Hello,

We build robot cells for technical universities and research laboratories, and sell them through dealers. We need a floor-standing six-axis articulated robot arm, about 200 a year. The aim is a works cost of €20,000 for the arm without its cabinet.

It must carry 15 kg at the tool flange and reach 1,200 mm from its vertical axis to the flange face. We need 150 degrees a second about the vertical axis, 75 at the joint that lifts the whole arm, and 170 at the others. The arm must swing through 300 degrees. At full reach, no single axis may give more than 0.3 mm of free play at the flange. Dealers must be able to take up wear without dismantling the arm.

The tool flange follows ISO 9409-1-63-4-M6. Most customers add our force sensor: 110 mm across, 40 mm high, 0.75 kg, held by four M5 screws on a 96 mm circle. Our cabinet supplies 200 V DC for the motors, 24 V for brakes and switches and 5 V for feedback signals, all through one 108-pole plug.

Laboratory floors and lifts limit the mass to 280 kg. With its plug, the base must stand on a 600 x 600 mm plate. The arm works indoors over clean floors, so grease must not drip. Motor and signal wiring must run inside, yet students should see some of the gearing and wiring at work with the arm closed.

When power is cut, the arm must hold its load. If the control fails, no axis may run on until its wiring tears.

Regards,
Purchasing, robot cells

# The design

## What 15 kg at full reach asks

I set the upper arm at 500 mm between axes and the forearm at 730 mm. The flange face lies 112 mm beyond the bend axis. That gives 1,342 mm from the vertical axis, which the shoulder axis crosses.

The worst static case is the arm stretched level. The load alone asks 15 x 9.81 x 1.342 = 197 N m of the shoulder and 15 x 9.81 x 0.842 = 124 N m of the elbow. With the links and the sensor I estimate 634 and 225 N m, still to be tested. The waist carries no gravity load, only acceleration.

## Ratios between torque and speed

One motor, 4 N m and 3,000 rpm, serves all three main axes. The price aim decides this: one motor, one output gear and one pinion shaft are each used three times. Waist and shoulder also share gear case, lid, first wheel and motor pinion.

| Choice | Option | Result |
|---|---|---|
| Shoulder ratio | 68.57, as at the elbow | 257 N m rated against 634: fails |
| | 210 in two stages, the last 5:1 | the other is 42:1, a 672 mm wheel at module 1: too large |
| | 7 x 6 x 5 = 210 | **chosen**: 760 N m, 86 deg/s |
| Elbow ratio | 16 x 5 = 80 | 224 mm wheel, even with a 14-tooth pinion, in a 220 mm wide arm |
| | 192/16 x 5 = 60 | 225 N m rated against 235 with the load beyond the sensor: fails |
| | 192/14 x 5 = 68.57 | **chosen**: 257 N m, and the wheel is 194 mm across |
| Output mesh | fixed centres | more than 0.012 mm of play there breaks the 0.3 mm limit |
| | adjustable centres | **chosen** |
| Bend motor | on the bend axis, outside the fork | stands out 115 mm |
| | in the forearm, with a belt | **chosen** |
| Forearm | cast iron | 2.7 times the density, and the elbow has only 22 N m in reserve |
| | cast aluminium | **chosen** |

| Axis | Static need, N m | Rated / peak, N m | Speed, deg/s |
|---|---|---|---|
| Waist | none | 380 / 890 | 170 |
| Shoulder | 634 | 760 / 1,780 | 86 |
| Elbow | 225 | 257 / 594 | 261 |
| Roll | 26 and the wrist's weight | 104 / 186 | 194 |
| Bend | 26 and the wrist's weight | 42 / 120 | 242 |
| Flange | by the load's offset | 22 / 48 | 212 |

The 26 N m is 15 kg held beyond the sensor, 177 mm from the bend axis.

At shoulder peak the output teeth carry 1,780 / 0.09375 = 19 kN on a 40 mm face. They are of case-hardened steel, ground. The pinion runs between two bearings. The nose bearing takes about 14 kN of this and is rated at 25.

## Taking out the play

Each main bearing sits in a retainer whose skirt is 0.5 mm eccentric. Its twelve screws stand in slots that allow 9 degrees of turn each way, which moves the gear 0.5 x sin 9° = 0.08 mm. A key reaches the screws through holes in ring and link as the axis is jogged round, and a pin spanner turns the retainer. A dealer can therefore reset the mesh on the finished arm.

The two faster waist meshes keep 0.016 and 0.03 mm. At the flange that is (0.016 / 52.5 / 5 + 0.03 / 56 / 15) x 1,342 = 0.13 mm. Heat adds more at the shoulder: 20 K spreads the output mesh in its aluminium housing by 0.023 mm, or 0.23 at the flange, and the faster meshes in their aluminium case add 0.05, on top of 0.10. Beyond 14 K the limit breaks, so the warming must be measured, and the housing cast in iron if it passes that.

## A slim wrist in a fork

Roll, bend and flange use bought strain wave reducers. The bend motor lies across the forearm, 193.7 mm behind the bend axis. A belt of 20:25 and a 99:1 reducer give 79.2. Slots in the motor plate allow 1.5 mm of belt take-up each way. The flange motor stands in the wrist body and drives its reducer directly.

## Wiring through the joints

Waist, shoulder and elbow have a 52 mm way on their axes, and the roll drive a 16 mm guide tube. The wires lie loose between ties or clips, so they twist over a length: at the roll, 208° over 432 mm is 481° a metre. At the bend axis, 365 mm of lead lies in a flat coil that opens and closes.

## When control or power fails

Every motor has a spring brake. At the shoulder it holds 6 x 210 = 1,260 N m, at the elbow 6 x 68.57 = 411.

Lugs on the waist and shoulder rings meet an 18 mm buffered pin one degree past the limits. A stalled waist drive bends its pin to 7.3 kN x 51.8 mm / 568 mm³ = about 665 MPa, against 750 for tempered 42CrMo4. At the shoulder the arm's weight helps the drive: (1,780 + 570) / 0.126 = 18.7 kN x 25.8 mm / 568 mm³ = about 845 MPa. That pin yields, and must grow to 20 mm. Struck at full speed, the pin bends and is renewed. The roll turns more than a full circle, so a trailing ring meets a long buffer at 209° each way. The buffer can give some 40° more before it fills its channel, and the wires must be tested for that twist.

Before release, elbow and bend must get buffered stops too, the elbow's short of where the forearm meets the shoulder with the upper arm upright, and the sensor's lead a plug that pulls apart before the lead tears. Both stops take room in upper arm and fork, and have yet to be worked out for a blow at full speed. The plug's parting force has yet to be matched to the strength of the sensor's lead, which isn't known.

## Pieces and how 200 a year are made

| Pieces | Material | Process | What it asks of the shape |
|---|---|---|---|
| Pedestal, ribbed base, elbow gear case | cast iron | sand casting, milling | draft, stock on seats |
| Shoulder housing and hood, upper arm, elbow housing, forearm, gear cases | A356 | sand casting, milling | openings that carry the cores |
| Wrist body and cap, gear lids, chamber lids | 6061-T6 | milling | seats reached from few sides |
| Wrist head, roll housing and flange | 6061-T6 | turning | round forms |
| Gears and pinions | 16MnCr5 | hobbing, hardening, grinding | ground seats, run-out for the hob |
| Joint rings, retainers, wrist hubs | C45 | turning, milling, drilling | round forms |
| Clear side covers | PETG | vacuum forming | 3° draft, rounded edges |
| Belt cover, motor cap | ABS | vacuum forming | the same |
| Brackets, connector panel | S235 | laser cutting | flat outlines |

Sand casting needs only patterns and core boxes, which 200 arms a year can carry. Motors, reducers, bearings, seals, belt, switches and connectors are bought.

The output meshes run in closed grease chambers with lip seals. A rubber gasket lies under the upper arm's clear cover.

## Building and servicing it

The waist drive is built into the ribbed base and lowered into the pedestal as a unit. Shoulder, upper arm and elbow housing follow, each bolted to the joint ring before it, and then the forearm on the roll flange. The wrist is built on the bench and set into the fork. The harnesses part at plugs, or at a terminal block on the forearm. The output meshes are set last, and then the covers go on.

## Check against the brief

| Target | Verdict |
|---|---|
| 15 kg at the flange | to be tested; of its 257 N m the elbow needs an estimated 225 with the load's centre at the flange face, and 235 beyond the sensor |
| Reach 1,200 mm | met: 1,342 |
| Speeds 150 / 75 / 170 deg/s | met: 170 / 86 / at least 194 |
| Swing 300° | met: 340° |
| Free play 0.3 mm | to be tested: 0.13 mm calculated, and output gear run-out and, at the shoulder, heat add to it |
| Wear taken up in place | met on the three output meshes; the faster ones have fixed centres, and need a setting too unless a wear test clears them |
| Mass 280 kg | met by estimate: 250 |
| 600 x 600 mm plate | met: 539 x 496 with plug |
| Flange and sensor | met: standard face, and an adapter with four M5 on 96 mm |
| Cabinet supply | met: 200 V DC, 24 V and 5 V, one 108-pole plug |
| Hold without power | met: brakes hold 1,260 N m at the shoulder against 644, 411 at the elbow against 235, 148 and 79 at roll and bend against 26 and the wrist's weight, and at the flange 15 kg up to 270 mm off its axis |
| Control failure | missed at elbow and bend, which have no stops, and at the flange while the sensor's lead is plugged in; waist, shoulder and roll have stops, to be tested at full speed |
| Wiring inside | met for the arm's own wiring; missed for the sensor's lead, which hangs outside and needs a way through the wrist, unless the buyer, still to be asked, allows it |
| Gearing and wiring in view | met through the two clear covers |
| No dripping grease | to be tested |
| €20,000 | not costed, and to be priced before release; shared gear parts, one main motor and sand castings serve it |

The elbow is the weak spot. A load mounted beyond the sensor lies 65 mm further out and adds 15 x 9.81 x 0.065 = 9.6 N m. With the 16-tooth motor pinion of waist and shoulder, the elbow would have 225 N m and could then hold a level forearm only for short spells. Its motor pinion therefore has 14 teeth, which gives 225 x 16 / 14 = 257 N m and still 298 x 14 / 16 = 261 deg/s. That costs a pinion of its own and a motor seat 1 mm closer. With plain teeth its root would be 14 - 2.5 = 11.5 mm across, less than its 12 mm shank, so the teeth stand 0.25 mm further out. As 257 is only 9% above an estimated 235, the elbow's need must still be measured. The controller folds the elbow no further than 148°, and less as the upper arm leans, or the forearm would meet the shoulder or the base. The model lacks the 20 mm shoulder pin, the elbow and bend stops, the pull-apart plug on the sensor's lead and these limits on the elbow's fold. The sensor's own lead hangs outside, and must be unplugged before the flange turns without end.

design.py (build123d, millimetres) builds the pieces and their assembly, and ends with product, the parts list, where each made piece names the folder of its shop programs. Its other words: bodies: what moves as one, the first standing still; joins: how the copies of a body hold; joints: a tree, each at 0 in the pose drawn; stops: copies that meet at the end of a range; couples: gears, screws, belts and cables; followers: pushed along until they touch; cables: drawn only; order: each copy with the way it comes from, and how far; show: about six seconds of the product at work; stands: false if it is held, hung or bolted down; mounted: what a wall, door or bench holds; pushed: stays until it is moved on; yearly: how many are made in a year; spec: the ratings, loads, sizes and flows of such a product; drives: what moves each axis; tools: tool points with their payload; harnesses: wires and cables with their ends, holds and runs, cut to length. Part 1 of 5:

FILE: design.py
"""Manutec r3: a six-axis jointed arm for 15 kg."""
import math
from collections import defaultdict
from typing import NamedTuple

from build123d import *


def polar(radius, angle, centre=(0, 0)):
    return centre[0] + radius * math.cos(math.radians(angle)), centre[1] + radius * math.sin(math.radians(angle))


def circle_of(pcd, count, start=0, centre=(0, 0)):
    return [polar(pcd / 2, start + 360 * k / count, centre) for k in range(count)]


def both_sides(*points):
    """The points, then their mirror images across X in reverse order."""
    return [*points, *[(x, -y, *rest) for x, y, *rest in reversed(points) if y]]


class Gear(NamedTuple):
    module: float
    teeth: int
    shift: float
    low: float
    high: float
    thinned: float  # each tooth's share of the backlash

    @property
    def radius(self):
        return self.module * self.teeth / 2

    @property
    def tip(self):
        return self.radius + self.module * (1 + self.shift)


class Ring(NamedTuple):
    """A bearing or a seal."""
    bore: float
    outside: float
    width: float


class Key(NamedTuple):
    """DIN 6885 A."""
    width: float
    height: float
    length: float
    seat: float


class Motor(NamedTuple):
    flange: float
    thick: float
    pcd: float
    screw: float
    spigot: float
    body: float
    length: float
    shaft: float
    reach: float
    bore: float
    socket: tuple
    mouth: str
    setback: float = 4  # of the socket's housing from the flange


class CupSet(NamedTuple):
    """A strain wave component set."""
    outside: float
    width: float
    pcd: float
    screw: float
    depth: float
    pitch: float
    boss: float
    boss_thick: float
    bore: float
    boss_pcd: float
    boss_screw: float
    pin_pcd: float
    pin: float
    shaft: float

    @property
    def boss_screws(self):
        return circle_of(self.boss_pcd, 8)

    @property
    def pins(self):
        return circle_of(self.pin_pcd, 2, 22.5)


class Clip(NamedTuple):
    """A P-clip."""
    bore: float
    wall: float
    screw: float
    offset: float


class Bow(NamedTuple):
    """An arc with round ends: a slot, a dog or a cam."""
    radius: float
    width: float
    first: float
    last: float
    centre: tuple = (0, 0)


class Stop(NamedTuple):
    """Where a stop pin stands and leaves its seat, and the lug that meets it."""
    radius: float
    angle: float
    seat: float
    lug: float

    @property
    def at(self):
        return polar(self.radius, self.angle)

    @property
    def tip(self):
        return self.radius + 6


class Holes(NamedTuple):
    """Holes that open toward way, from the face at level. Their places are on the next two axes (X: y, z; Y: z, x; Z: x, y)."""
    kind: str  # drill, tap, ream, flat (a counterbore or spot face) or bore (with a lead-in; H7 up to 100, milled above)
    d: float
    depth: float
    way: str
    level: float
    at: list = [(0, 0)]
    through: bool = False
    fine: float = 0

    @property
    def pitch(self):
        return self.fine or PITCH[self.d]


# ---- Axes
SHOULDER_HEIGHT = 652
UPPER_ARM = 500
FOREARM = 730
POSE = {1: 0, 2: -49, 3: -61, 4: 14, 5: -70, 6: 0}
LIMIT = {1: 170, 2: 115, 3: 164, 4: 208, 5: 130}  # the controller also keeps the forearm off the base and the shoulder: on this floor version it folds the elbow to 148 at most
REFERENCE = {1: 40, 2: 70, 3: -130, 4: -50, 5: 30, 6: 95}
# Homing is at creep speed and low current. Axes 1, 2 and 4 pass their cam once between their stops, and turn back if they meet a stop first.
# The elbow's cam covers its switch from the reference to the end of travel, so the switch tells which way to go.
DRAFT = 1.2
LEAD_IN = 0.6
PITCH = {3: 0.5, 4: 0.7, 5: 0.8, 6: 1, 8: 1.25, 10: 1.5, 12: 1.75}
CLEARANCE = {3: 3.4, 4: 4.5, 5: 5.5, 6: 6.6, 8: 9, 10: 11, 12: 13.5}
SLIP, EASY, AMPLE = 0.015, 0.05, 0.07  # off the radius of a pilot
BESIDE_DOWEL = 0.03  # off the radius of a close pilot that goes in together with a round dowel
PRESS = 0.015  # on the radius of a press fit
TIGHT = 0.02  # off the hole that an m6 dowel is pressed into
DIAMOND_LAND, DIAMOND_PLAY = 0.15, 0.02  # a diamond pin's lands: their width in diameters, and what f7 takes off them
NIP = 0.15  # a clamped bearing ring stands so far out of its seat
FLOAT = 0.4  # end play of a bearing that doesn't locate
LARGE_CLIP, CLIP, ROLL_CLIP, SMALL_CLIP, POST, SHORT_POST = Clip(10, 1.5, 6, 14), Clip(8, 1.5, 6, 14), Clip(6.5, 1.5, 6, 14), Clip(4.5, 1, 4, 8), 60, 10

# ---- Main joints 1 to 3. Z runs along the axis from the housing's face to the driven link, X to the pinion shaft
# After hardening, a gear grinder finishes all flanks to DIN 3962 grade 4, on the ground seats, and each pair to its case's measured centres.
# The output mesh is set free of play by the eccentric retainer; the middle mesh has 0.016 and the motor's 0.03: at the tool, 0.13 from the waist and 0.05 from the elbow.
OUTPUT_GEAR = Gear(2.5, 75, -0.3, -76, -36, 0)
OUTPUT_PINION = Gear(2.5, 15, 0.3, -78, -34, 0)
WAIST_WHEEL, WAIST_PINION = Gear(1.25, 84, 0, -164, -140, 0.008), Gear(1.25, 28, 0, -166, -136, 0.008)  # 7 x 3 x 5 = 105
SHOULDER_WHEEL, SHOULDER_PINION = Gear(1.25, 96, -0.2, -164, -140, 0.008), Gear(1.25, 16, 0.2, -166, -134, 0.008)  # 7 x 6 x 5 = 210
FIRST_WHEEL = Gear(1, 112, -0.2, -182, -168, 0.015)
ELBOW_WHEEL = Gear(1, 192, -0.25, -162, -140, 0.015)  # 192 / 14 x 5 = 68.57
MOTOR_PINION = Gear(1, 16, 0.2, 16, 40, 0.015)  # from the motor's flange
ELBOW_MOTOR_PINION = MOTOR_PINION._replace(teeth=14, shift=0.25)  # the shift keeps the hob off the shank
PINION_AT = (OUTPUT_GEAR.radius + OUTPUT_PINION.radius, 0)
FIRST_CENTRES, SECOND_CENTRES = FIRST_WHEEL.radius + MOTOR_PINION.radius, WAIST_WHEEL.radius + WAIST_PINION.radius
LAYSHAFT_AT = polar(FIRST_CENTRES, -math.degrees(math.acos((FIRST_CENTRES ** 2 + PINION_AT[0] ** 2 - SECOND_CENTRES ** 2) / (2 * FIRST_CENTRES * PINION_AT[0]))))
ELBOW_MOTOR_AT = (PINION_AT[0] + ELBOW_WHEEL.radius + ELBOW_MOTOR_PINION.radius, 0)
MAIN_BEARING, MAIN_SEAL = Ring(120, 180, 25), Ring(130, 160, 12)
NOSE_BEARING, PINION_BEARING, LAYSHAFT_BEARING = Ring(25, 32, 20), Ring(30, 62, 16), Ring(17, 40, 12)
MAIN_SEAT, GEAR_FLOOR, DISH_FLOOR, CASE_SEAT, CASE_FLOOR, HUB_END, TIER, LID_SEAT, MOTOR_SEAT = -23, -33, -56, -114, -134, -160, -157, -185, -205
MAIN_TOP = MAIN_SEAT + MAIN_BEARING.width
GEAR_ROOM, PINION_ROOM = 99, 26  # radii
RING_RADIUS, RETAINER_TOP, RING_UNDER, RING_FACE, RING_PILOT, GEAR_BORE, CABLE_BORE = 109, 14, 15, 32, 68, 64, 52
# The retainer's skirt and slots lie off its bearing seat. A pin spanner in its rim turns it on the finished robot, and so moves the gear 0.08 each way
# Its screws are reached by key holes through ring and link, one after the other as the axis is jogged round
RETAINER_SKIRT, ECCENTRIC, RETAINER_CIRCLE, RETAINER_SWING, KEY_HOLE = 186, (0, 0.5), 101, 9, 7
RETAINER_SCREWS, SPANNER_ANGLE = circle_of(2 * RETAINER_CIRCLE, 12, 15, ECCENTRIC), 120
RETAINER_SLOT = Bow(RETAINER_CIRCLE, 6.4, 15 - RETAINER_SWING, 15 + RETAINER_SWING, ECCENTRIC)
RETAINER_HEAD_SLOT, RETAINER_SEAT = RETAINER_SLOT._replace(width=10.6), RETAINER_TOP - 7
WAIST_KEY_HOLES, ARM_KEY_HOLES, ELBOW_KEY_HOLES = ([polar(RETAINER_CIRCLE, angle) for angle in angles] for angles in ((0,), (60, -60), (125, 190)))
MAIN_SHOULDER, SKIRT_PLAY, SKIRT_STOCK = 166, 0.02, 0.8  # each skirt is ground to this play in its own measured seat
GEAR_SCREWS, GEAR_DOWEL, LINK_DOWEL = circle_of(94, 6), polar(47, 30), polar(72, 30)
ARM_PCD = 184
ARM_SCREWS, ELBOW_SCREWS = circle_of(ARM_PCD, 6, 30), circle_of(156, 6)
WAIST_STUDS = both_sides(*[polar(98, angle) for angle in (45, 90, 135)])
CASE_SCREWS = both_sides(polar(53, 35, PINION_AT), polar(53, 92, PINION_AT))
CASE_DOWELS = both_sides(polar(53, 64, PINION_AT))
KEEPER_SCREWS, KEEPER = circle_of(73, 3), Ring(54, 84, 2)
LID_SCREWS, LID_DOWELS, LUG = [(119, 76), (70, 63), (-16, -22), (8, -90), (119, -76)], [(95, 74), (85, -99)], 9
CASE_RADIUS = 70
GEAR_LID = [(*PINION_AT, CASE_RADIUS), (*LID_SCREWS[0], LUG), (*LID_DOWELS[0], LUG), (10, 57, 12), (-57, 10, 12), (*LID_SCREWS[3], LUG), (*LID_DOWELS[1], LUG), (*LID_SCREWS[4], LUG)]
GREASE_PLUG_AT, MOTOR_TURN, WHEEL_HOLE_ANGLE = (150, 0), 35, 38
WHEEL_BORE, WHEEL_KEY, LAYSHAFT_KEY, SMALL_KEY, FLANGE_KEY = 28, Key(8, 7, 22, 4), Key(5, 5, 16, 3), Key(4, 4, 8, 2.5), Key(3, 3, 10, 1.8)
WHEEL_KEY_AT, LAYSHAFT_KEY_AT = -147, -176
PINION_SHANK, CROSS_PIN_AT = 12, 9
SPRING_PIN_D, SPRING_PIN_L, SPRING_PIN_WALL, SPRING_PIN_CHAMFER, SPRING_PIN_SLOT = 4, 18, 0.8, 0.75, 0.48  # ISO 8752
SWITCH_RADIUS, SWITCH_ANGLE, ELBOW_SWITCH_ANGLE, SWITCH_FACE = 65, 50, 70, -71
CAM_ANGLE = SWITCH_ANGLE - 180 - REFERENCE[2]
CAM_AT = polar(SWITCH_RADIUS, CAM_ANGLE)
ELBOW_CAM, ELBOW_CAM_PINS, CAM_FACE = Bow(SWITCH_RADIUS, 10, CAM_ANGLE - 45, CAM_ANGLE), [polar(SWITCH_RADIUS, CAM_ANGLE - angle) for angle in (12, 40)], SWITCH_FACE + 1
DISH, PULLER_HOLES = 71, circle_of(66, 2, 90)
# The output mesh runs in a closed grease chamber: its lid seals on the gear's collar, and a sleeve joins it to the gear case
CHAMBER_SEAL, CHAMBER_SEAT, CHAMBER_LEDGE, CHAMBER_MOUTH, LID_RADIUS, LID_LOBE = Ring(150, 170, 8), -81, -84, 111, 109, 36
CHAMBER_BACK = CHAMBER_SEAT - CHAMBER_SEAL.width
CHAMBER_LID = both_sides((*PINION_AT, LID_LOBE), (108, 44, -8), (0, 0, LID_RADIUS - 0.5))
CHAMBER_RECESS = [((0, 0), LID_RADIUS + 1.5), (PINION_AT, LID_LOBE + 2.5)]
CHAMBER_SCREWS = [*circle_of(207, 6, 30), *both_sides(polar(31, 35, PINION_AT))]
SLEEVE, SLEEVE_SPIGOT, CASE_THROAT, MOTOR_SEAL = Ring(41, 49.6, 3.5), 46, 50, Ring(19, 32, 7)
# The stops meet one degree past the controller's limit. The tough pin bears a stalled drive at 660 MPa of its 750. Struck at full speed, it bends and is renewed:
# by 25 degrees for the 320 J of the waist, by 10 for the 130 J of the shoulder. It gives way at 20 and 44 kN at most, which lugs and seats bear.
HARD_STOP = {1: Stop(122, -78, -26, 14), 2: Stop(126, -23, 0, 28)}
STOP_PIN, STOP_TOP, BUFFER, OVERTRAVEL, LUG_UNDER, LUG_FILLET = 110, RING_FACE - 0.5, Ring(18, 24, 30), 1, RING_FACE - 12, 11
STOP_FLOOR, STOP_SOCKET = STOP_TOP - STOP_PIN, Ring(BUFFER.bore, 32, 64)  # a steel socket spreads the shoulder pin's load in the aluminium
STOP_BOSS = [(*polar(12, HARD_STOP[1].angle + side, HARD_STOP[1].at), 19) for side in (90, -90)]
STOP_LEAD = OVERTRAVEL + math.degrees(math.asin((HARD_STOP[2].lug + BUFFER.outside) / 2 / HARD_STOP[2].radius))
STOP_LUG_ANGLES = {1: [HARD_STOP[1].angle + 180], 2: [HARD_STOP[2].angle + side * (LIMIT[2] + STOP_LEAD) for side in (1, -1)]}  # with the axis at zero
BRACKET_SCREWS, BRACKET_POSTS, BRACKET_THICK = [(93, 78), (105, 88)], [(-18, 20), (15, 51)], 5
BRACKET = [(100, 71), (114, 82), (110, 97), (96, 94), (84, 85), (38, 64), (-8, 52), (-24, 34), (-24, 16), (-12, 16), (-10, 30), (10, 42), (50, 42), (78, 64)]
MAIN_MOTOR = Motor(105, 10, 115, 8, 95, 100, 140, 19, 16, 0, (14, 35), "+Y")

# ---- Pedestal, in the product's frame
BASE_OFFSET = 34  # drum and ribbed base lie off axis 1, toward the pinion
DECK, DECK_THICK, FOOT, FOOT_WIDTH = 282, 20, 52, 21
DRUM = both_sides((120, 185, 25), (-BASE_OFFSET, 0, 227))
DRUM_ROOM = both_sides((108, 182, 20), (-BASE_OFFSET, 0, 218))
ANCHORS = both_sides((70, 226), polar(236.5, 110, (-BASE_OFFSET, 0)), polar(236.5, 155, (-BASE_OFFSET, 0)))  # for ISO 4762 M10, turned by a long hexagon key
PANEL_X, PANEL_Z, PANEL, PANEL_THICK, PANEL_WINDOW = 137, 180, (330, 170), 4, (296, 136)
PANEL_SCREWS = both_sides((156, 76), (0, 76), (-156, 76))
SOCKET_AT, SOCKET_WINDOW = (-112, 0), (36, 112)
SOCKET_SCREWS = both_sides((16, 65), (-16, 65))  # heavy-duty housing, size 24 B
BOARD_AT, BOARD, BOARD_CORNER, BOARD_SCREWS, BOARD_GAP = (105, -10), (70, 50, 1.6), 2, both_sides((30, 20), (-30, 20)), 12
LIFT_PLUG_Z, LIFT_PLUG_X, LIFT_PAD_WIDTH, LIFT_PAD_FOOT, DECK_EDGE = 250, -263, 56, 222, 3

# ---- Ribbed base, in the frame of joint 1
BASE_FLANGE, BASE_FLANGE_TOP, NECK = 155, -66, 111
BASE_BOLTS, BASE_DOWELS = (both_sides(*[polar(142, angle, (BASE_OFFSET, 0)) for angle in angles]) for angles in ((31, 80, 129), (105,)))
RIB_ANGLES, RIB = (-42, -21, -7, 7, 21, 42), 8
BASE_PLUG_X, BASE_PLUG_Z, BASE_PAD_WIDTH, GREASE_WAY_Z = 195, -82, 32, -75.5  # the waist's output mesh is greased through it
EARTH_AT = (50, 112)

# ---- Shoulder, in the frame of joint 2: X down, Y forward
SHOULDER_FACE, SHOULDER_BACK, SHOULDER_FOOT, FOOT_RADIUS, NUT_SEAT = 90, -217, 224, 113, 196
SHOULDER = both_sides((176, 0, 20), (184, 52, 10), (120, 100, 20), (0, 0, 122))
SHOULDER_ROOM = both_sides((*PINION_AT, 72.5), (100, 101, 10), (0, 0, 111))
BULKHEAD_EDGE, BULKHEAD, CABLE_WAY, CABLE_GAP = 84, 18, 44, 40  # the harness passes between the pinion's sleeve and the bulkhead
NUT_POCKETS = [(-28, 38, 57), (-SHOULDER_FACE, 54, 76), (-156, 46, 57)]  # middle, width, back wall
NUT_SLOT = (18, 12, 11)  # flat length, width, reach behind the stud
SHOULDER_PLUG_AT = (146, -22)  # opens into the grease chamber beside the output pinion
SHOULDER_SPARE_AT = (109, 86)  # spare threads, here and on the arms, take the user's cable clips
HOOD_END, HOOD_WALL, HOOD_FLANGE = -404, 5, 6
HOOD_ROOT, HOOD_TIP = [(78, 0, 73), (0, 0, 109)], [(3, 0, 88), (-10, 0, 94)]
HOOD_SCREWS = both_sides((190, 0), (112, 113), polar(116.5, 120))
HOOD_SOCKET_AT, SEAM_SEAT, SEAM_SCREWS = (-55, 50), 120, [(-201, 71), (-201, 99)]  # these two screws close spare threads for a cable clip

# ---- Upper arm, in the frame of joint 3: X to the shoulder
ARM_RIM, ARM_BACK, ARM_FLOOR, ARM_PARTING, ARM_WALL, FLUTE_SEAT = -122, -14, -28, -32, 11, -30
SHOULDER_AT = (UPPER_ARM, 0)
ARM_BEVEL, ARM_BEVEL_SLOPE, ARM_BEVEL_WALL = 92.5, 0.012, 9  # half the width of the flat back at the elbow, and its growth toward the shoulder
ARM = both_sides((*polar(101, 12, SHOULDER_AT), 14), (*polar(ARM_PCD / 2, 30, SHOULDER_AT), -13), (*polar(101, 48, SHOULDER_AT), 14),
                 (*polar(101, 72, SHOULDER_AT), 14), (*polar(ARM_PCD / 2, 90, SHOULDER_AT), -13), (UPPER_ARM - 32, 98, 14), (0, 0, 110))
ARM_PAD = both_sides((-95, 18, 5), (-121, 18, 5))
MOTOR_HATCH, MOTOR_CAP = both_sides((272, 44.5, 11), (172, 44.5, 11)), both_sides((284, 64, 11), (155, 64, 11))  # the elbow motor comes out on the inner side
MOTOR_DOME, MOTOR_DOME_HEIGHT, MOTOR_CAP_SCREWS = [(ELBOW_MOTOR_AT[0] + x, 0, 64) for x in (6, 0)], 41, [corner[:2] for corner in MOTOR_CAP]
ELBOW_CASE = both_sides((298, 48, 16), (*PINION_AT, 96))
ELBOW_CASE_SCREWS, ELBOW_CASE_TAIL, ELBOW_CASE_DOWELS, ELBOW_CASE_STEP = both_sides((110, 54)), both_sides((300, 48)), both_sides((134, 54)), 160
PINION_GUARD_AT, PINION_GUARD, GUIDE_DOME_AT, GUIDE_DOME = (245, 0), Ring(96, 128, 22), (-18, 10), 42
ARM_POSTS, ELBOW_CASE_POST, ELBOW_NUT_SEAT = [(415, -12), (268, -78.5)], (4, -46), CASE_FLOOR + 8
# The elbow's grease chamber: its lid passes the narrow mouth of the arm, with its ears in flutes
ELBOW_GEAR_ROOM, ELBOW_LID_WAY, EAR_CIRCLE, EAR_ANGLES, EAR_FLUTE = 97.5, 100, 101, range(30, 360, 60), 13
ELBOW_CHAMBER_SCREWS, EAR_FLUTES = [*[polar(EAR_CIRCLE, angle) for angle in EAR_ANGLES], *CHAMBER_SCREWS[-2:]], [polar(ELBOW_LID_WAY - 2, angle) for angle in EAR_ANGLES]
ELBOW_LID_RIM = (0, 0, ELBOW_LID_WAY - 0.3)
ELBOW_CHAMBER_LID = [(*PINION_AT, LID_LOBE), (97, 37, -4), ELBOW_LID_RIM,
                     *[circle for angle in EAR_ANGLES for circle in ((*polar(103.8, angle - 3.8), -4), (*polar(EAR_CIRCLE, angle), 3.2), (*polar(103.8, angle + 3.8), -4), ELBOW_LID_RIM)], (97, -37, -4)]
HUB_SEAL, SEAL_KEEPER_FACE = Ring(40, 47, 4), CASE_FLOOR - 4.5  # the elbow's bearing keeper seals on the wheel's hub
ELBOW_RECESS = [((0, 0), ELBOW_LID_WAY), (PINION_AT, LID_LOBE + 5)]
ELBOW_FILLER_AT, ELBOW_FILLER_SEAT, ELBOW_OUTLET_AT = polar(27, -45, PINION_AT), ARM_BACK - 1, (-56, 5)  # fresh grease goes in at the pinion, and old grease out at the side
ARM_DOME, ARM_DOME_HEIGHT = [(490, 0, 72), (*PINION_AT, 105), (0, 0, 90), (*PINION_AT, 105)], 49
ARM_COVER_SCREWS = both_sides(*[polar(108.5, angle, SHOULDER_AT) for angle in (12, 72)], *[(x, 104.5) for x in (465, 370, 275, 185)], (45, 103.5), polar(104, 125), (-104, 0))
GASKET, GASKET_FITTED = 1, 0.85
ARM_PAD_TOP, ARM_PAD_SPARE_AT, ARM_SIDE, ARM_SIDE_SCREW, GUARD_SPARES = -126, (0, -47), -109.5, (-79, 110), both_sides((PINION_GUARD_AT[0], 56))
ARM_COVER = [(x, y, r - 1) for x, y, r in ARM]
COVER, COVER_DRAFT, COVER_EDGE, BELT_COVER_EDGE = 2, 3, 8, 19

# ---- Elbow housing: X along the forearm, Y up, Z toward the upper arm
ELBOW_BACK, BOX_SIDE, ELBOW_FLOOR, NOSE, NOSE_END, ELBOW_WALL = -123, 62, 72, 85, 186, 11
ELBOW = [(0, 0, 105), (37, 108, -8), (15, 118, 14), (-208, 118, 14), (-202, 30, 20)]
ELBOW_LID_SCREWS = [polar(98.5, 35), polar(98.5, -30), polar(98.5, -100), (-131.5, -32), (-215, 45), (-200, 125), (-95, 125), (10, 125)]
ROLL_SWITCH_RADIUS, SWITCH_BOSS_RADIUS, SWITCH_BOSS = 94, 104, 18
ROLL_SWITCH_AT, SWITCH_BOSS_AT = (polar(radius, -90 - REFERENCE[4]) for radius in (ROLL_SWITCH_RADIUS, SWITCH_BOSS_RADIUS))
ELBOW_POST, TIE_BAR_AT, TIE_BAR, TIE_BAR_LENGTH, ELBOW_LID_THICK = (-78, -14), (-32, 30), 16, 176, 3

# ---- Roll drive: Z along the forearm from the reducer's seat
ROLL_SEAT, ROLL_CUP, ROLL_MOTOR_SEAT, ROLL_INPUT, ROLL_OUTPUT, ROLL_FACE, ROLL_PILOT = 196, 124, -63, -39.5, 25, 37, 152
ROLL_UNIT_FLANGE, ROLL_UNIT_BODY, ROLL_UNIT_OUTPUT, ROLL_UNIT_INPUT = 147, 115, 97, 54
ROLL_UNIT_SCREWS, ROLL_OUTPUT_SCREWS, ROLL_INPUT_SCREWS = circle_of(132, 12), circle_of(72, 12), circle_of(45, 6, 30)
ROLL_HOUSING_SCREWS, COLLAR_STUDS = circle_of(158, 8, 22.5), circle_of(138, 6, 30)
ROLL_MOTOR = Motor(88, 8, 100, 6, 60, 86, 130, 36, 23, 28, (11, 26), "-Z")
GUIDE_TUBE, COLLAR_DOWEL, ROLL_KEY_AT = Ring(16, 20, ROLL_FACE - ROLL_MOTOR_SEAT + ROLL_MOTOR.length + 4), (66, 0), 8.3
# An Oldham coupling takes up to 0.3 of offset between motor and reducer: the tenons of hub and flange slide crosswise in an acetal disc
COUPLING_BORE, COUPLING_BACK, TENON, COUPLING_GAP = 38, ROLL_INPUT - 6.5, 8, 0.2
COUPLING_DISC, COUPLING_HUB = Ring(COUPLING_BORE, 78, 4), Ring(ROLL_MOTOR.shaft + 2 * SLIP, 58, 8.6)
DISC_BACK = COUPLING_BACK - COUPLING_GAP - COUPLING_DISC.width
COUPLING_HUB_FACE, DISC_SLOTS = DISC_BACK - COUPLING_GAP, [(65, TENON + 0.02, 2.5), (TENON + 0.02, 65, 2.5)]
# The roll turns more than once, so its stop is a trailing ring: a land in the flange drags it by its upper dog, until its lower dog meets a long buffer in the housing
TRAIL_RADIUS, TRAIL_FREE, DOG_SPAN, TRAIL_RING, TRAIL_SEAT, CHANNEL_FLOOR, GROOVE_ROOF, ROLL_RIM = 77.5, 160, 8, Ring(148, 166, 3.6), 9, 1.5, 17, 12
TRAIL_SWING, DOG = LIMIT[4] + OVERTRAVEL - TRAIL_FREE, Bow(TRAIL_RADIUS, 6.4, 180 - DOG_SPAN, 180 + DOG_SPAN)
ROLL_BUFFER, ROLL_BUFFER_LENGTH = 7, 140
ROLL_BUFFER_ARC, ROLL_BUFFER_END = math.degrees(ROLL_BUFFER_LENGTH / TRAIL_RADIUS), DOG.first - TRAIL_SWING - math.degrees(DOG.width / 2 / TRAIL_RADIUS)
CHANNEL_END, GROOVE_END = ROLL_BUFFER_END - ROLL_BUFFER_ARC + 1.6, DOG.first - TRAIL_FREE + 0.2
ROLL_CHANNEL, ROLL_GROOVE = Bow(TRAIL_RADIUS, 8.4, CHANNEL_END, 360 - CHANNEL_END), Bow(TRAIL_RADIUS, DOG.width + 0.6, GROOVE_END, 360 - GROOVE_END)

# ---- Forearm: X along it from the elbow, Z toward the open side
COLLAR, COLLAR_START, COLLAR_END, COLLAR_SEAT = 84, 215.5, 266, 246
FOREARM_ROWS = [(260, 0, 75), (370, -3, 84), (480, -7, 89), (660, -12, 95), (800, -12, 96)]  # x, middle in z, radius
FOREARM_PLAN = both_sides((FOREARM, 0, 53), (472, 97.5, -30), (445, 43.5, 30), (380, 58, 20), (250, 58, 20))  # the flanks step in past the bumper
FOREARM_WALL, NEAR_FACE, FAR_FACE, FACE_START, WINDOW_END, FORK_ROOT, FORK_NEAR, FORK_FAR = 7, 60, 77, 345, 402, 600, 40, 54
COLLAR_POCKETS = [(0, 28, 59), (71, 50, 24), (-71, 50, 24)]  # middle, width, floor
COLLAR_POCKET_LENGTH = 24
CHEEK_POCKET, CHEEK_WINDOW, CHEEK_FLOOR = both_sides((FOREARM, 0, 37), (611, 30, 7)), both_sides((634, 28, 7), (613, 28, 7)), 49
CHEEK_RIB_TOP, CHEEK_BAYS = 56, [both_sides((FOREARM, 0, 37), (657, 30, 7)), both_sides((636, 30, 7), (611, 30, 7)), [(660, 0, 7), (635, 0, 7)]]  # a rib crosses the pocket, with a notch for the lead
FAR_POCKET, FAR_FLOOR = both_sides((669, 29, 11), (617, 31, 11)), 60  # under the belt
FOREARM_COVER_SCREWS = both_sides((774, 0), (683, 49), (505, 52))
FOREARM_COVER, FOREARM_DOME, FOREARM_DOME_HEIGHT = both_sides((FOREARM, 0, 51), (620, 38, 20), (FACE_START + 5, 51.5, 4)), both_sides((722, 0, 44), (FACE_START + 15, 37, 12)), 28
BLOCK_AT, BLOCK, BLOCK_SCREWS = (508, 0), (44, 62, 20), both_sides((0, 35))
BLOCK_POLES, BLOCK_PITCH = 17, 3.5
FACE_CLIPS, CHEEK_CLIP, INNER_POST, INNER_POST_SEAT, USER_SOCKET_AT, USER_SOCKET_SEAT = [(422, 10), (582, 8)], (662, 8), (358, 14), -64, (318, 0), 75.5
FACE_SPARES, BUMPER, BUMPER_AT, BUMPER_SEAT = [*both_sides((599, 37)), (417, -35)], (24, 10), (-20, 430), -72.5
USER_FLANGE, USER_FLANGE_THICK, USER_SOCKET_PCD = 26, 3, 28
ROLL_CAM_SEAT, ROLL_CAM_SCREWS, ROLL_CAM_WIDTH, ROLL_CAM_THICK, ROLL_CAM_TIP, ROLL_CAM_END, ROLL_CAM_HEIGHT = -87, both_sides((238, 6)), 22, 2, NOSE_END + 6, 244, 11

# ---- Bend drive: Z along axis 5 to the far cheek, X back to the motor
BEND_SET, BEND_SEAT = CupSet(85, 10, 75, 4, 21.8, 63.5, 40, 5.3, 20, 30, 6, 34, 4, 12), 73
BEND_BEARING, PIVOT_BEARING, INPUT_BEARING, PILOT_BEARING, TRUNNION_SEAT = Ring(50, 65, 7), Ring(40, 52, 7), Ring(12, 21, 5), Ring(8, 16, 5), 42
BEND_BORE, BEND_LID_TOP, TRUNNION_PILOT, HUB_PILOT, PIVOT_BORE, HUB_PIN = 68, 90, 22, 16, 18, 24
SNAP_RING, SNAP_RING_SEAT, WAVE_WASHER, INPUT_SPACER = Ring(51, 54.8, 0.85), 46.85, Ring(12, 15.7, 1.2), Ring(12.1, 14.6, 2)  # the wave washer as fitted
PIVOT_GAP = 0.4  # under the pivot's foot and the cap's rim, so that their screws clamp both rings of the near bearing
INPUT_KEEPER, INPUT_KEEPER_SCREWS = Ring(18.5, 54, 2), circle_of(46, 3)  # lid and keeper clamp the input bearing, which takes the wave generator's thrust both ways
INPUT_SEAT, PULLEY_FOOT = BEND_LID_TOP - INPUT_BEARING.width, BEND_LID_TOP + INPUT_SPACER.width
BEND_SCREWS, BEND_RING_SCREWS, PIVOT_SCREWS, PIVOT_CAP_SCREWS = circle_of(BEND_SET.pcd, 12), circle_of(78, 4, 45), circle_of(31, 4, 45), circle_of(61, 3)
BEND_LID_SCREWS, SPLINE_SCREWS = BEND_SCREWS[::3], BEND_SCREWS[1::3] + BEND_SCREWS[2::3]
BELT_PITCH, BELT_WIDTH, BELT_TEETH, BELT_CENTRES, BELT_MIDDLE, REDUCER_TEETH, MOTOR_TEETH = 5, 9, 100, 193.7, 99, 20, 25  # HTD 5M; 99 x 20 / 25 = 79.2
BEND_KEYS_AT, PULLEY_SEAT, BELT_TAKE_UP = (74, 96), 101.5, 1.5
BEND_MOTOR = Motor(60, 7, 70, 4, 50, 58, 115, 12, 24, 0, (11, 26), "-Z")
MOTOR_PLATE, MOTOR_PLATE_THICK, MOTOR_PLATE_SCREWS = both_sides((48, 26, 8), (-40, 26, 8)), 6, both_sides((49, 24), (-40, 24))
MOTOR_WINDOW = both_sides((36, 25, 7), (-25, 25, 7))
BELT_COVER, BELT_DOME, BELT_DOME_HEIGHT = both_sides((254, 35, 14), (120, 38, 19), (0, 0, 51)), both_sides((232, 19, 25), (0, 0, 48)), 32
BELT_COVER_SCREWS = both_sides((263, 25), (120, 51))

# ---- Wrist: Z along axis 6 from axis 5, Y toward the open side
WRIST, WRIST_CORNER, WRIST_BACK, WRIST_FRONT, WRIST_FLOOR, WRIST_ROOM, CAP_END = (90, 78), 13, -55, 35, 21, (82, 56, 11), -91
WRIST_SIDE = WRIST[1] / 2
WRIST_FLUTES, WRIST_FLUTE, WRIST_FLUTE_END = both_sides((43, 38), (-43, 38)), 20.5, -25  # down the corners of cap and body
WRIST_POST = (-34, -26)  # z, x
# The wrist's lead lies in a flat coil between the pivot cap and the brim of a drum. It is tied to the brim, and goes in by a window and down the stem
COIL_DRUM, COIL_LEVEL, DRUM_STEM, DRUM_FOOT, DRUM_BRIM, DRUM_TOP = Ring(34, 38, 8), 62, 14, 56, 63, 68
DRUM_WINDOW, DRUM_WINDOW_AT, DRUM_TIE_HOLES, DRUM_SILL = 28, polar(13, 205), [(0, -17.5), (0, -27)], 58
HEAD_SIDE_SCREWS, HEAD_SIDE_SEAT = [*both_sides((61, 33)), (77, -28)], WRIST_SIDE - 2.3
CAP_SCREWS, HEAD_SCREWS = both_sides((24, 33.5), (-24, 33.5)), both_sides((38.5, 22), (-38.5, 22))
FLANGE_MOTOR = Motor(52, 6, 60, 4, 40, 40, 104, 9, 29, 0, (11, 26), "-Z", 44)  # its socket opens in the mouth of the wrist body, under the cap
FLANGE_SET, FLANGE_SEAT = CupSet(70, 7.5, 62, 3, 21.3, 50.8, 32, 4.3, 16, 24, 5, 27, 3, 9), 50
FLANGE_BEARING, FLANGE_SEAL, HEAD_RADIUS, HEAD_END, TOOL_FACE, FLANGE_SWITCH_AT = Ring(40, 65, 10), Ring(45, 58, 7), 57, 94, 112, (38.5, 0)
TOOL_SCREWS, TOOL_PIN, TOOL_RECESS, TOOL_FLANGE = circle_of(63, 4, 45), polar(31.5, 0), 40, 80  # ISO 9409-1-63-4-M6
NOTCH_AT = polar(40, -REFERENCE[6])
BEND_SWITCH_RADIUS = 48
BEND_SWITCH_AT = polar(BEND_SWITCH_RADIUS, 180 + REFERENCE[5], (FOREARM, 0))
SENSOR, SENSOR_SEAT, SENSOR_END, SENSOR_SCREWS, TOOL_PLATE_PINS = 110, 122, 162, circle_of(96, 4), circle_of(40, 2, 45)
FLANGE_KEY_AT, CAP_EDGE, SENSOR_SOCKET_ANGLE, SENSOR_PIN = 23, 2, 135, (8.5, 0)
HEAD_PILOT, HEAD_PILOT_TOP = FLANGE_SET.outside - 0.01, WRIST_FRONT + 3.5  # 70 h6, in the H7 bore that also centres the circular spline
FLANGE_PILOT, GENERATOR_HUB, SET_SCREW_AT, SET_SCREW_ANGLES = 14, 21, 9.8, (90, 180)

# ---- Frames
JOINT_1 = Pos(0, 0, DECK - CASE_SEAT) * Rot(0, 0, 180)
JOINT_2 = Plane((-SHOULDER_FACE, 0, SHOULDER_HEIGHT), x_dir=(0, 0, -1), z_dir=(-1, 0, 0)).location
RING_TURN = {1: SWITCH_ANGLE - CAM_ANGLE + POSE[1] - REFERENCE[1], 2: 180 + POSE[2], 3: ELBOW_SWITCH_ANGLE - CAM_ANGLE - POSE[3] + REFERENCE[3]}
RING_1, RING_2 = JOINT_1 * Rot(0, 0, RING_TURN[1]), JOINT_2 * Rot(0, 0, RING_TURN[2])
RING_LUG_ANGLES = {axis: [angle + POSE[axis] - RING_TURN[axis] for angle in angles] for axis, angles in STOP_LUG_ANGLES.items()}
JOINT_3 = RING_2 * Pos(UPPER_ARM, 0, RING_FACE) * Rot(0, 180, 0)
RING_3 = JOINT_3 * Rot(0, 0, RING_TURN[3])
ELBOW_FRAME = RING_2 * Pos(UPPER_ARM, 0, -SHOULDER_FACE) * Rot(0, 0, POSE[3])
FOREARM_FRAME = ELBOW_FRAME * Rot(-POSE[4], 0, 0)
JOINT_4, RING_4 = (frame * Plane.YZ.offset(ROLL_SEAT).location for frame in (ELBOW_FRAME, FOREARM_FRAME))
JOINT_5 = FOREARM_FRAME * Pos(FOREARM, 0, 0) * Rot(0, 180, 0)
PIVOT_FRAME = FOREARM_FRAME * Pos(FOREARM, 0, 0) * Rot(0, 0, POSE[5])
WRIST_FRAME = PIVOT_FRAME * Plane.YZ.location
PANEL_FRAME = Plane((PANEL_X, 0, PANEL_Z), x_dir=(0, 1, 0), z_dir=(1, 0, 0)).location


# ---- Sketches and features that many pieces share
def wrap(circles, grow=0):
    """A taut line anticlockwise round circles (x, y, r; r < 0 in a hollow): centre, radius, first and last angle of each arc."""
    normals = []
    for (x0, y0, r0), (x1, y1, r1) in zip(circles, circles[1:] + circles[:1]):
        normals.append(math.degrees(math.atan2(y1 - y0, x1 - x0) - math.acos((r0 - r1) / math.hypot(x1 - x0, y1 - y0))))
    arcs = []
    for k, (x, y, r) in enumerate(circles):
        turn = (normals[k] - normals[k - 1]) % 360
        arcs.append(((x, y), r + grow, normals[k - 1], normals[k - 1] + (turn if r > 0 else turn - 360)))
    return arcs


def outline(circles, z=0, grow=0):
    arcs = wrap(circles, grow)
    with BuildSketch(Plane.XY.offset(z)) as sketch:
        with BuildLine():
            for k, (centre, r, first, last) in enumerate(arcs):
                Line(polar(arcs[k - 1][1], arcs[k - 1][3], arcs[k - 1][0]), polar(r, first, centre))
                ThreePointArc(*[polar(r, angle, centre) for angle in (first, (first + last) / 2, last)])
        make_face()
    return sketch.sketch


def lean(height, draft=DRAFT):
    return abs(height) * math.tan(math.radians(draft))


def prism(circles, z0, z1, grow=0, mode=Mode.ADD):
    extrude(outline(circles, min(z0, z1), grow), abs(z1 - z0), dir=(0, 0, 1), mode=mode)


def drafted(circles, z0, z1, grow=0, draft=DRAFT, mode=Mode.ADD):
    """An extrusion that narrows from z0 to z1."""
    loft([outline(circles, z0, grow), outline(circles, z1, grow - lean(z1 - z0, draft))], ruled=True, mode=mode)


def boss(radius, z0, z1, *centres, draft=0, plane=Plane.XY, mode=Mode.ADD):
    """Cylinders from z0 to z1, or with draft cones that narrow that way."""
    with Locations(*[plane.location * Pos(*centre, (z0 + z1) / 2) for centre in centres or [(0, 0)]]):
        if draft:
            radii = (radius, radius - lean(z1 - z0, draft))
            Cone(*(radii if z1 > z0 else radii[::-1]), abs(z1 - z0), mode=mode)
        else:
            Cylinder(radius, abs(z1 - z0), mode=mode)


def block(xs, ys, zs, mode=Mode.ADD):
    with Locations(tuple(sum(span) / 2 for span in (xs, ys, zs))):
        Box(*[abs(b - a) for a, b in (xs, ys, zs)], mode=mode)


def polygon(plane, *points):
    with BuildSketch(plane) as sketch:
        with BuildLine():
            Polyline(*points, close=True)
        make_face()
    return sketch.sketch


def oblong(width, height, radius, centre=(0, 0)):
    """The corner circles of a rounded rectangle."""
    return [(centre[0] + i * (width / 2 - radius), centre[1] + j * (height / 2 - radius), radius) for i, j in ((1, 1), (-1, 1), (-1, -1), (1, -1))]


def bowed(bow, z0, z1, mode=Mode.ADD):
    with BuildSketch(Plane.XY.offset(z0)) as sketch:
        with BuildLine(mode=Mode.PRIVATE):
            middle = CenterArc(bow.centre, bow.radius, bow.first, bow.last - bow.first)
        SlotArc(middle, bow.width)
    extrude(sketch.sketch, z1 - z0, dir=(0, 0, 1), mode=mode)


def edges_at(part, z):
    return part.edges().filter_by(lambda edge: all(abs((edge @ t).Z - z) < 1e-4 for t in (0, 0.4, 1)))


def broken(profile, size=LEAD_IN):
    """An anticlockwise lathe profile (r, z) with a chamfer on each square outside corner."""
    points = []
    for before, corner, after in zip(profile[-1:] + profile[:-1], profile, profile[1:] + profile[:1]):
        a, b = Vector(corner) - Vector(before), Vector(after) - Vector(corner)
        if corner[0] and a.cross(b).Z > 0 and abs(a.dot(b)) < 1e-6:
            cut = min(size, 0.3 * a.length, 0.3 * b.length)
            points += [(p.X, p.Y) for p in (Vector(corner) - a.normalized() * cut, Vector(corner) + b.normalized() * cut)]
        else:
            points.append(corner)
    return points


def spun(profile, size=LEAD_IN):
    revolve(polygon(Plane.XZ, *(broken(profile, size) if size else profile)), Axis.Z)


def sleeve(bore, outside, z0, z1):
    return [(bore / 2, z0), (outside / 2, z0), (outside / 2, z1), (bore / 2, z1)]


# ---- The skin: each casting's outside and the room in it. Stock lies on the faces that are machined.
def pedestal_skin(stock=0):
    with BuildPart() as skin:
        drafted(DRUM, -stock, FOOT, FOOT_WIDTH + lean(stock))
        drafted(DRUM, FOOT, DECK + stock)
        fillet(edges_at(skin, FOOT), 3)
        block((LIFT_PLUG_X, -240), (-LIFT_PAD_WIDTH / 2, LIFT_PAD_WIDTH / 2), (LIFT_PAD_FOOT, DECK - 2 * DECK_EDGE))
    return skin.part


def pedestal_room(past=0):
    with BuildPart() as room:
        drafted(DRUM_ROOM, -past, DECK - DECK_THICK, lean(FOOT + past))
        fillet(edges_at(room, DECK - DECK_THICK), 8)
        boss(130, DECK - DECK_THICK, DECK + past, (-BASE_OFFSET, 0))
        boss(CASE_RADIUS + 3, DECK - DECK_THICK, DECK + past, (-PINION_AT[0], 0))
        extrude(Plane.YZ * outline(oblong(PANEL[0] + 4, PANEL[1] + 4, 12, (0, PANEL_Z)), PANEL_X), 20, dir=(1, 0, 0))
        extrude(Plane.YZ * outline(oblong(*PANEL_WINDOW, 11, (0, PANEL_Z)), PANEL_X), 16, dir=(-1, 0, 0))
    return room.part


def ribbed_base_skin(stock=0):
    with BuildPart() as skin:
        boss(BASE_FLANGE + lean(stock), CASE_SEAT - stock, BASE_FLANGE_TOP, (BASE_OFFSET, 0), draft=DRAFT)
        boss(NECK, BASE_FLANGE_TOP, stock, draft=DRAFT)
        fillet(edges_at(skin, BASE_FLANGE_TOP), 2)
        boss(35, BASE_FLANGE_TOP, -4, PINION_AT, draft=10)
        drafted(STOP_BOSS, BASE_FLANGE_TOP, HARD_STOP[1].seat + 1)
        block((170, BASE_PLUG_X), (-BASE_PAD_WIDTH / 2, BASE_PAD_WIDTH / 2), (CASE_SEAT - stock, BASE_FLANGE_TOP))
        for angle in RIB_ANGLES:
            run = Vector(polar(BASE_FLANGE - 5, angle, (BASE_OFFSET, 0))) - Vector(PINION_AT)
            plane = Plane((*PINION_AT, BASE_FLANGE_TOP), x_dir=run, z_dir=(0, 0, 1))
            loft([polygon(plane, *both_sides((run.length, RIB / 2), (0, RIB / 2))), polygon(plane.offset(58), *both_sides((20, RIB / 2 - 1.5), (0, RIB / 2 - 1.5)))])
    return skin.part


def ribbed_base_room(past=0):
    with BuildPart() as room:
        boss(GEAR_ROOM, CASE_SEAT - past, GEAR_FLOOR)
        fillet(edges_at(room, GEAR_FLOOR), 3)
        boss(PINION_ROOM, CASE_SEAT - past, GEAR_FLOOR, PINION_AT)
        boss(CHAMBER_MOUTH, CASE_SEAT - past, CHAMBER_LEDGE)
        boss(LID_LOBE + 3, CASE_SEAT - past, CHAMBER_LEDGE, PINION_AT)
        boss(MAIN_SEAL.outside / 2, GEAR_FLOOR, past)
    return room.part


def shoulder_skin(stock=0):
    with BuildPart() as foot:
        boss(FOOT_RADIUS, 180, SHOULDER_FOOT + 2 * stock, (0, -SHOULDER_FACE), plane=Plane.YZ)
        extrude(polygon(Plane.XY, *both_sides((SHOULDER_FOOT + 2 * stock, 0), (SHOULDER_FOOT + stock, 125), (194.7, 125), (192, 0))), 250, both=True, mode=Mode.INTERSECT)
    with BuildPart() as skin:
        prism(SHOULDER, SHOULDER_BACK - 2 * stock, 2 * stock)
        if stock:
            roof = both_sides((2 * stock, 0), (stock, 125), (SHOULDER_BACK - stock, 125), (SHOULDER_BACK - 2 * stock, 0))
            extrude(polygon(Plane.ZY, *roof), 250, both=True, mode=Mode.INTERSECT)
        for middle, width, back in NUT_POCKETS:
            for side in (1, -1):
                inner = Plane.XZ.offset(side * back) * outline(oblong(44, width, 6, (190 - 0.8 * (back - 57), middle)))
                outer = Plane.XZ.offset(side * 125) * outline(oblong(98, width + 4, 8, (163, middle)))
                loft([inner, outer], ruled=True, mode=Mode.SUBTRACT)
        add(foot.part)
    return skin.part


def shoulder_room(past=0, stock=0):
    with BuildPart() as room:
        prism(SHOULDER_ROOM, SHOULDER_BACK - past, GEAR_FLOOR)
        fillet(edges_at(room, GEAR_FLOOR), 5)
        block((BULKHEAD_EDGE, 200), (-125, 125), (CASE_SEAT - stock, CASE_SEAT + BULKHEAD), Mode.SUBTRACT)
        boss(CHAMBER_MOUTH + 2, CHAMBER_LEDGE, 0, mode=Mode.SUBTRACT)  # wall of the grease chamber
        block((0, 50), (-120, 120), (CHAMBER_LEDGE, 0), Mode.SUBTRACT)
        boss(LID_LOBE + 1, CHAMBER_LEDGE, 0, PINION_AT, mode=Mode.SUBTRACT)
        boss(20, -58, 0, SHOULDER_PLUG_AT, mode=Mode.SUBTRACT)
        boss(STOP_SOCKET.outside / 2 + 12, CHAMBER_LEDGE, 0, HARD_STOP[2].at, mode=Mode.SUBTRACT)
        prism([(*SHOULDER_PLUG_AT, 12), (*PINION_AT, 12)], -50, GEAR_FLOOR)
        boss(CHAMBER_MOUTH, CASE_SEAT - 10, CHAMBER_LEDGE)
        boss(CABLE_WAY, CASE_SEAT - 10, CHAMBER_LEDGE, PINION_AT)
        block((PINION_AT[0], 180), (-CABLE_GAP / 2, CABLE_GAP / 2), (CASE_SEAT - 10, CHAMBER_LEDGE))
        boss(GEAR_ROOM, CASE_SEAT - 10, GEAR_FLOOR)
        boss(PINION_ROOM, CASE_SEAT - 10, GEAR_FLOOR, PINION_AT)
        boss(MAIN_SEAL.outside / 2, GEAR_FLOOR, past)
        boss(CABLE_BORE / 2 + 2, 174, SHOULDER_FOOT + past, (0, -SHOULDER_FACE), plane=Plane.YZ)
    return room.part


def hood_shell(wall=0):
    with BuildPart() as shell:
        loft([outline(HOOD_ROOT, SHOULDER_BACK, -wall), outline(HOOD_TIP, HOOD_END + wall, -wall)], ruled=True)
        fillet(edges_at(shell, HOOD_END + wall), 14 - wall)
    return shell.part


def hood_skin(stock=0):
    with BuildPart() as skin:
        drafted(SHOULDER, SHOULDER_BACK + stock, SHOULDER_BACK - HOOD_FLANGE)
        add(hood_shell())
        drafted(oblong(60, 238, 5, (38, 0)), SHOULDER_BACK - HOOD_FLANGE, SHOULDER_BACK - 38, draft=2)
    return skin.part


def bevel_arm(inset=0):
    for side in (1, -1):
        split(bisect_by=Plane((0, side * ARM_BEVEL, ARM_BACK), z_dir=(-ARM_BEVEL_SLOPE, side, 1)).offset(-inset), keep=Keep.BOTTOM)


def upper_arm_skin(stock=0):
    with BuildPart() as skin:
        drafted([corner for corner in ARM if corner[2] > 0], ARM_PARTING, ARM_BACK)
        fillet(edges_at(skin, ARM_BACK), 6)
        bevel_arm()
        drafted(ARM, ARM_PARTING, ARM_RIM - stock)
        boss(RING_RADIUS, ARM_PARTING, stock, draft=DRAFT)
        boss(RING_RADIUS - 6, ARM_BACK - 8, stock, SHOULDER_AT, draft=DRAFT)
        boss(8, ARM_BACK - 8, stock, *carried(ARM_KEY_HOLES, RING_2, JOINT_3), draft=DRAFT)
        drafted(ARM_PAD, ARM_PARTING, ARM_RIM - stock)
        drafted(ARM_PAD, ARM_PARTING, -8, draft=5)
        drafted(oblong(30, 26, 5, (-131, 0)), ARM_RIM - 6, -90, draft=3, mode=Mode.SUBTRACT)
        boss(PINION_ROOM + 2, ARM_BACK, -4, PINION_AT, draft=10)
    return skin.part

def upper_arm_room(past=0, stock=0):
    with BuildPart() as room:
        prism(ARM, ARM_RIM - past, ARM_FLOOR, -ARM_WALL)
        fillet(edges_at(room, ARM_FLOOR), 2.5)
        bevel_arm(ARM_BEVEL_WALL)
        block((-120, 145), (-120, 120), (GEAR_FLOOR, 0), Mode.SUBTRACT)
        boss(ELBOW_GEAR_ROOM + 9.5, CHAMBER_LEDGE, 0, mode=Mode.SUBTRACT)  # wall of the grease chamber
        boss(LID_LOBE + 1, CHAMBER_LEDGE, 0, PINION_AT, mode=Mode.SUBTRACT)
        boss(ELBOW_GEAR_ROOM, CHAMBER_LEDGE, GEAR_FLOOR)
        boss(PINION_ROOM, CHAMBER_LEDGE, GEAR_FLOOR, PINION_AT)
        for screw, dowel in zip(ELBOW_CASE_SCREWS, ELBOW_CASE_DOWELS):
            prism([(*screw, 10), (*dowel, 10)], CASE_SEAT - stock, 0, mode=Mode.SUBTRACT)
        boss(10, ARM_RIM - stock, 0, *ELBOW_CASE_TAIL, mode=Mode.SUBTRACT)
        block((296, 304), (-120, 120), (-52, 0), Mode.SUBTRACT)  # cross rib
        boss(13, ARM_PARTING, 0, *ARM_POSTS, *both_sides(polar(ARM_PCD / 2, 150, SHOULDER_AT)), mode=Mode.SUBTRACT)
        prism(MOTOR_HATCH, GEAR_FLOOR, ARM_BACK + past)
        boss(MAIN_SEAL.outside / 2, GEAR_FLOOR, past)
        boss(CABLE_BORE / 2 + 2, ARM_FLOOR, past, SHOULDER_AT)
    return room.part


def elbow_case_skin(stock=0):
    with BuildPart() as guard:
        boss(PINION_GUARD.outside / 2, CASE_FLOOR + 1, CASE_FLOOR - PINION_GUARD.width, PINION_GUARD_AT, draft=2)
        boss(PINION_GUARD.bore / 2, CASE_FLOOR + 1, HUB_END, PINION_GUARD_AT, draft=-2, mode=Mode.SUBTRACT)
        boss(ELBOW_WHEEL.tip + 4, CASE_FLOOR + 1, HUB_END, PINION_AT, draft=-2, mode=Mode.SUBTRACT)
    with BuildPart() as skin:
        boss(GUIDE_DOME + lean(stock), CASE_SEAT + stock, CASE_FLOOR - 8, GUIDE_DOME_AT, draft=DRAFT)
        fillet(edges_at(skin, CASE_FLOOR - 8), 24)
        drafted(ELBOW_CASE, CASE_SEAT + stock, CASE_FLOOR)
        boss(33 + lean(stock), CASE_SEAT + stock, CASE_FLOOR, (16, 8), draft=DRAFT)
        drafted([(*polar(SWITCH_RADIUS, ELBOW_SWITCH_ANGLE), 11), (50, 45, 16)], CASE_SEAT + stock, CASE_FLOOR + 6)
        drafted([(*ELBOW_CASE_POST, 6), (36, -38, 6), (10, -12, 14)], CASE_SEAT + stock, CASE_FLOOR + 6, lean(stock))
        add(guard.part)
        if stock:
            boss(KEEPER.outside / 2 + 1, CASE_FLOOR, CASE_FLOOR - stock, PINION_AT, draft=10)
    return skin.part


def elbow_housing_skin(stock=0):
    with BuildPart() as skin:
        drafted(ELBOW, 0, BOX_SIDE)
        drafted(ELBOW, 0, ELBOW_BACK - stock)
        boss(103.2, BOX_SIDE, SHOULDER_FACE + stock, draft=DRAFT)
        boss(8, BOX_SIDE, SHOULDER_FACE + stock, *ELBOW_KEY_HOLES, draft=DRAFT)
        boss(NOSE, 0, NOSE_END + 2 * stock, plane=Plane.YZ.rotated((20, 0, 0)))
        boss(SWITCH_BOSS, 0, NOSE_END + 2 * stock, SWITCH_BOSS_AT, plane=Plane.YZ)
        extrude(Plane.YZ * outline([(*SWITCH_BOSS_AT, 14), (0, 0, 30)]), NOSE_END + 2 * stock, dir=(1, 0, 0))
        if stock:
            roof = both_sides((NOSE_END + 2 * stock - 0.2, 0), (NOSE_END + stock, 100), (NOSE_END + 20, 100))
            extrude(polygon(Plane.XZ, *roof), 130, both=True, mode=Mode.SUBTRACT)
        for side in (6, -6):  # top and bottom ribs
            drafted([(134, 76, 4), (26, 126, 4), (26, 76, 4)], 0, side, draft=5)
            drafted([(172, -80, 4), (20, -70, 4), (20, -101, 4)], 0, side, draft=5)
        loft([outline(oblong(50, 16, 3, (108, 0)), 70), outline(oblong(24, 12, 3, (96, 0)), SHOULDER_FACE - 1)], ruled=True)  # side rib
    return skin.part


def elbow_housing_room(past=0):
    with BuildPart() as room:
        prism(ELBOW, ELBOW_BACK + 14, BOX_SIDE - 7, 3 - ELBOW_WALL)
        fillet(edges_at(room, BOX_SIDE - 7), 3)
        prism(ELBOW, ELBOW_BACK - past, ELBOW_BACK + 14, -ELBOW_WALL)
        boss(93, 0, ELBOW_FLOOR)
        fillet(edges_at(room, ELBOW_FLOOR), 3)
        boss(CABLE_BORE / 2 + 2, ELBOW_FLOOR, SHOULDER_FACE + past)
        boss(72, 0, NOSE_END - 16, plane=Plane.YZ)
        boss(10, 0, NOSE_END - 66, ROLL_SWITCH_AT, plane=Plane.YZ)
        boss(ROLL_CUP / 2 - 3, 0, NOSE_END + past, plane=Plane.YZ)
    return room.part


def forearm_tube(wall=0):
    with BuildPart() as plan:
        drafted(FOREARM_PLAN, 0, 120, -wall)
        drafted(FOREARM_PLAN, 0, -120, -wall)
    with BuildPart() as tube:
        for x, middle, radius in FOREARM_ROWS:
            with BuildSketch(Plane((x, 0, middle), x_dir=(0, 0, -1), z_dir=(1, 0, 0))):
                Circle(radius - wall)
        loft()
        add(plan.part, mode=Mode.INTERSECT)
    return tube.part


def forearm_skin(stock=0):
    with BuildPart() as skin:
        add(forearm_tube())
        step = [(FACE_START + stock, NEAR_FACE + stock), (820, NEAR_FACE + stock), (820, 120), (FACE_START, 120)]
        extrude(polygon(Plane.XZ, *step), 100, both=True, mode=Mode.SUBTRACT)
        block((COLLAR_END, 820), (-100, 100), (-120, -FAR_FACE - stock), Mode.SUBTRACT)
        boss(COLLAR, COLLAR_START - 2 * stock, COLLAR_END - 3, plane=Plane.YZ)
        boss(COLLAR, COLLAR_END - 3, COLLAR_END + 3, draft=62, plane=Plane.YZ)
        drafted(oblong(24, ROLL_CAM_WIDTH + 4, 4, (232, 0)), -78, ROLL_CAM_SEAT - stock, draft=3)
        if stock:
            roof = both_sides((COLLAR_START - 2 * stock + 0.2, 0), (COLLAR_START - stock, 100), (COLLAR_START - 20, 100))
            extrude(polygon(Plane.XZ, *roof), 100, both=True, mode=Mode.SUBTRACT)
    return skin.part


def forearm_room(past=0):
    with BuildPart() as room:
        add(forearm_tube(FOREARM_WALL))
        block((280, FORK_ROOT - 9), (-100, 100), (8 - FAR_FACE, 100), Mode.INTERSECT)
        block((FACE_START + 6, 820), (-100, 100), (NEAR_FACE - 10, 120), Mode.SUBTRACT)
        boss(9, -90, INNER_POST_SEAT, INNER_POST, mode=Mode.SUBTRACT)
        prism(oblong(WINDOW_END - FACE_START, 96, 10, ((WINDOW_END + FACE_START) / 2 + 3, 0)), 30, NEAR_FACE + 1 + past)
        boss(46, COLLAR_START - past, 285, plane=Plane.YZ)
    return room.part


def wrist_section():
    x, y = WRIST[0] / 2 - 3, WRIST[1] / 2 - 3
    return both_sides((x, y - WRIST_CORNER + 2, 3), (x - WRIST_CORNER + 2, y, 3), (WRIST_CORNER - 2 - x, y, 3), (-x, y - WRIST_CORNER + 2, 3))


# ---- Holes
def mouth(way, level, point):
    """The place of a hole's mouth, with Z out of the metal."""
    plane = {"X": Plane.YZ, "Y": Plane.ZX, "Z": Plane.XY}[way[1]]
    return plane.location * Pos(*point, level) * Rot(180 * (way[0] == "-"), 0, 0)


def carried(points, frame, to, axes="XY"):
    """A hole pattern of one frame as another frame has it."""
    return [tuple(round(getattr((to.inverse() * frame * Pos(*point)).position, axis), 3) for axis in axes) for point in points]


def motor_screws(motor, centre=(0, 0)):
    return circle_of(motor.pcd, 4, 45, centre)


def sunk(size, head, head_depth, depth, way, level, at):
    return [Holes("drill", CLEARANCE[size], depth, way, level, at, True), Holes("flat", head, head_depth, way, level, at)]


def case_seat_holes(through):
    return [Holes("tap", 8, BULKHEAD, "-Z", CASE_SEAT, CASE_SCREWS, through), Holes("ream", 8 - TIGHT, 10, "-Z", CASE_SEAT, CASE_DOWELS), Holes("tap", 5, 11, "-Z", CASE_SEAT, BRACKET_SCREWS)]


def link_holes(way, level, ring, link, screws, wall, axes="XY"):
    """Pilot, dowel hole and screw holes by which a link sits on its joint ring."""
    return [Holes("bore", RING_PILOT, 5, way, level, carried([(0, 0)], ring, link, axes)), Holes("ream", 10, 13, way, level, carried([LINK_DOWEL], ring, link, axes)),
            Holes("drill", CLEARANCE[10], wall, way, level, carried(screws, ring, link, axes), True)]


def ring_key_holes(at):
    return Holes("drill", KEY_HOLE, RING_FACE - RING_UNDER, "+Z", RING_FACE, at, True)


def link_key_holes(face, floor, at):
    """Key holes through a link's wall, plugged from inside."""
    return [Holes("drill", KEY_HOLE, face - floor, "+Z", face, at, True), Holes("tap", 8, 10, "-Z", floor, at, fine=1)]


def hub_holes(unit, length, level):
    """A hub between a flexspline and what it drives: the screws pass, the dowels are pressed in."""
    return [Holes("drill", CLEARANCE[unit.boss_screw], length, "+Z", level, unit.boss_screws, True), Holes("ream", unit.pin - TIGHT, length, "+Z", level, unit.pins, True)]


def socket_holes(way, seat, spot_depth, wall, at, turn):
    return [Holes("flat", 38, spot_depth, way, seat + int(way[0] + "1") * spot_depth, [at]), Holes("drill", 16, wall, way, seat, [at], True), Holes("tap", 3, wall, way, seat, circle_of(USER_SOCKET_PCD, 4, turn, at), True)]


def on_forearm(points, x=0):
    return carried(points, JOINT_5 * Pos(x, 0), FOREARM_FRAME)


NOSE_BORE, NOSE_SEAT, ARM_POST_SEAT, ELBOW_SCREW_SEAT, CASE_SCREW_SEAT = NOSE_BEARING.outside - 3 * PRESS, GEAR_FLOOR + 0.5, ARM_PARTING + 1, ELBOW_FLOOR + 2, CASE_FLOOR + 9
RING_STUDS = carried(WAIST_STUDS, JOINT_1, RING_1)
BOARD_POSTS = [(BOARD_AT[0] + x, BOARD_AT[1] + y) for x, y in BOARD_SCREWS]
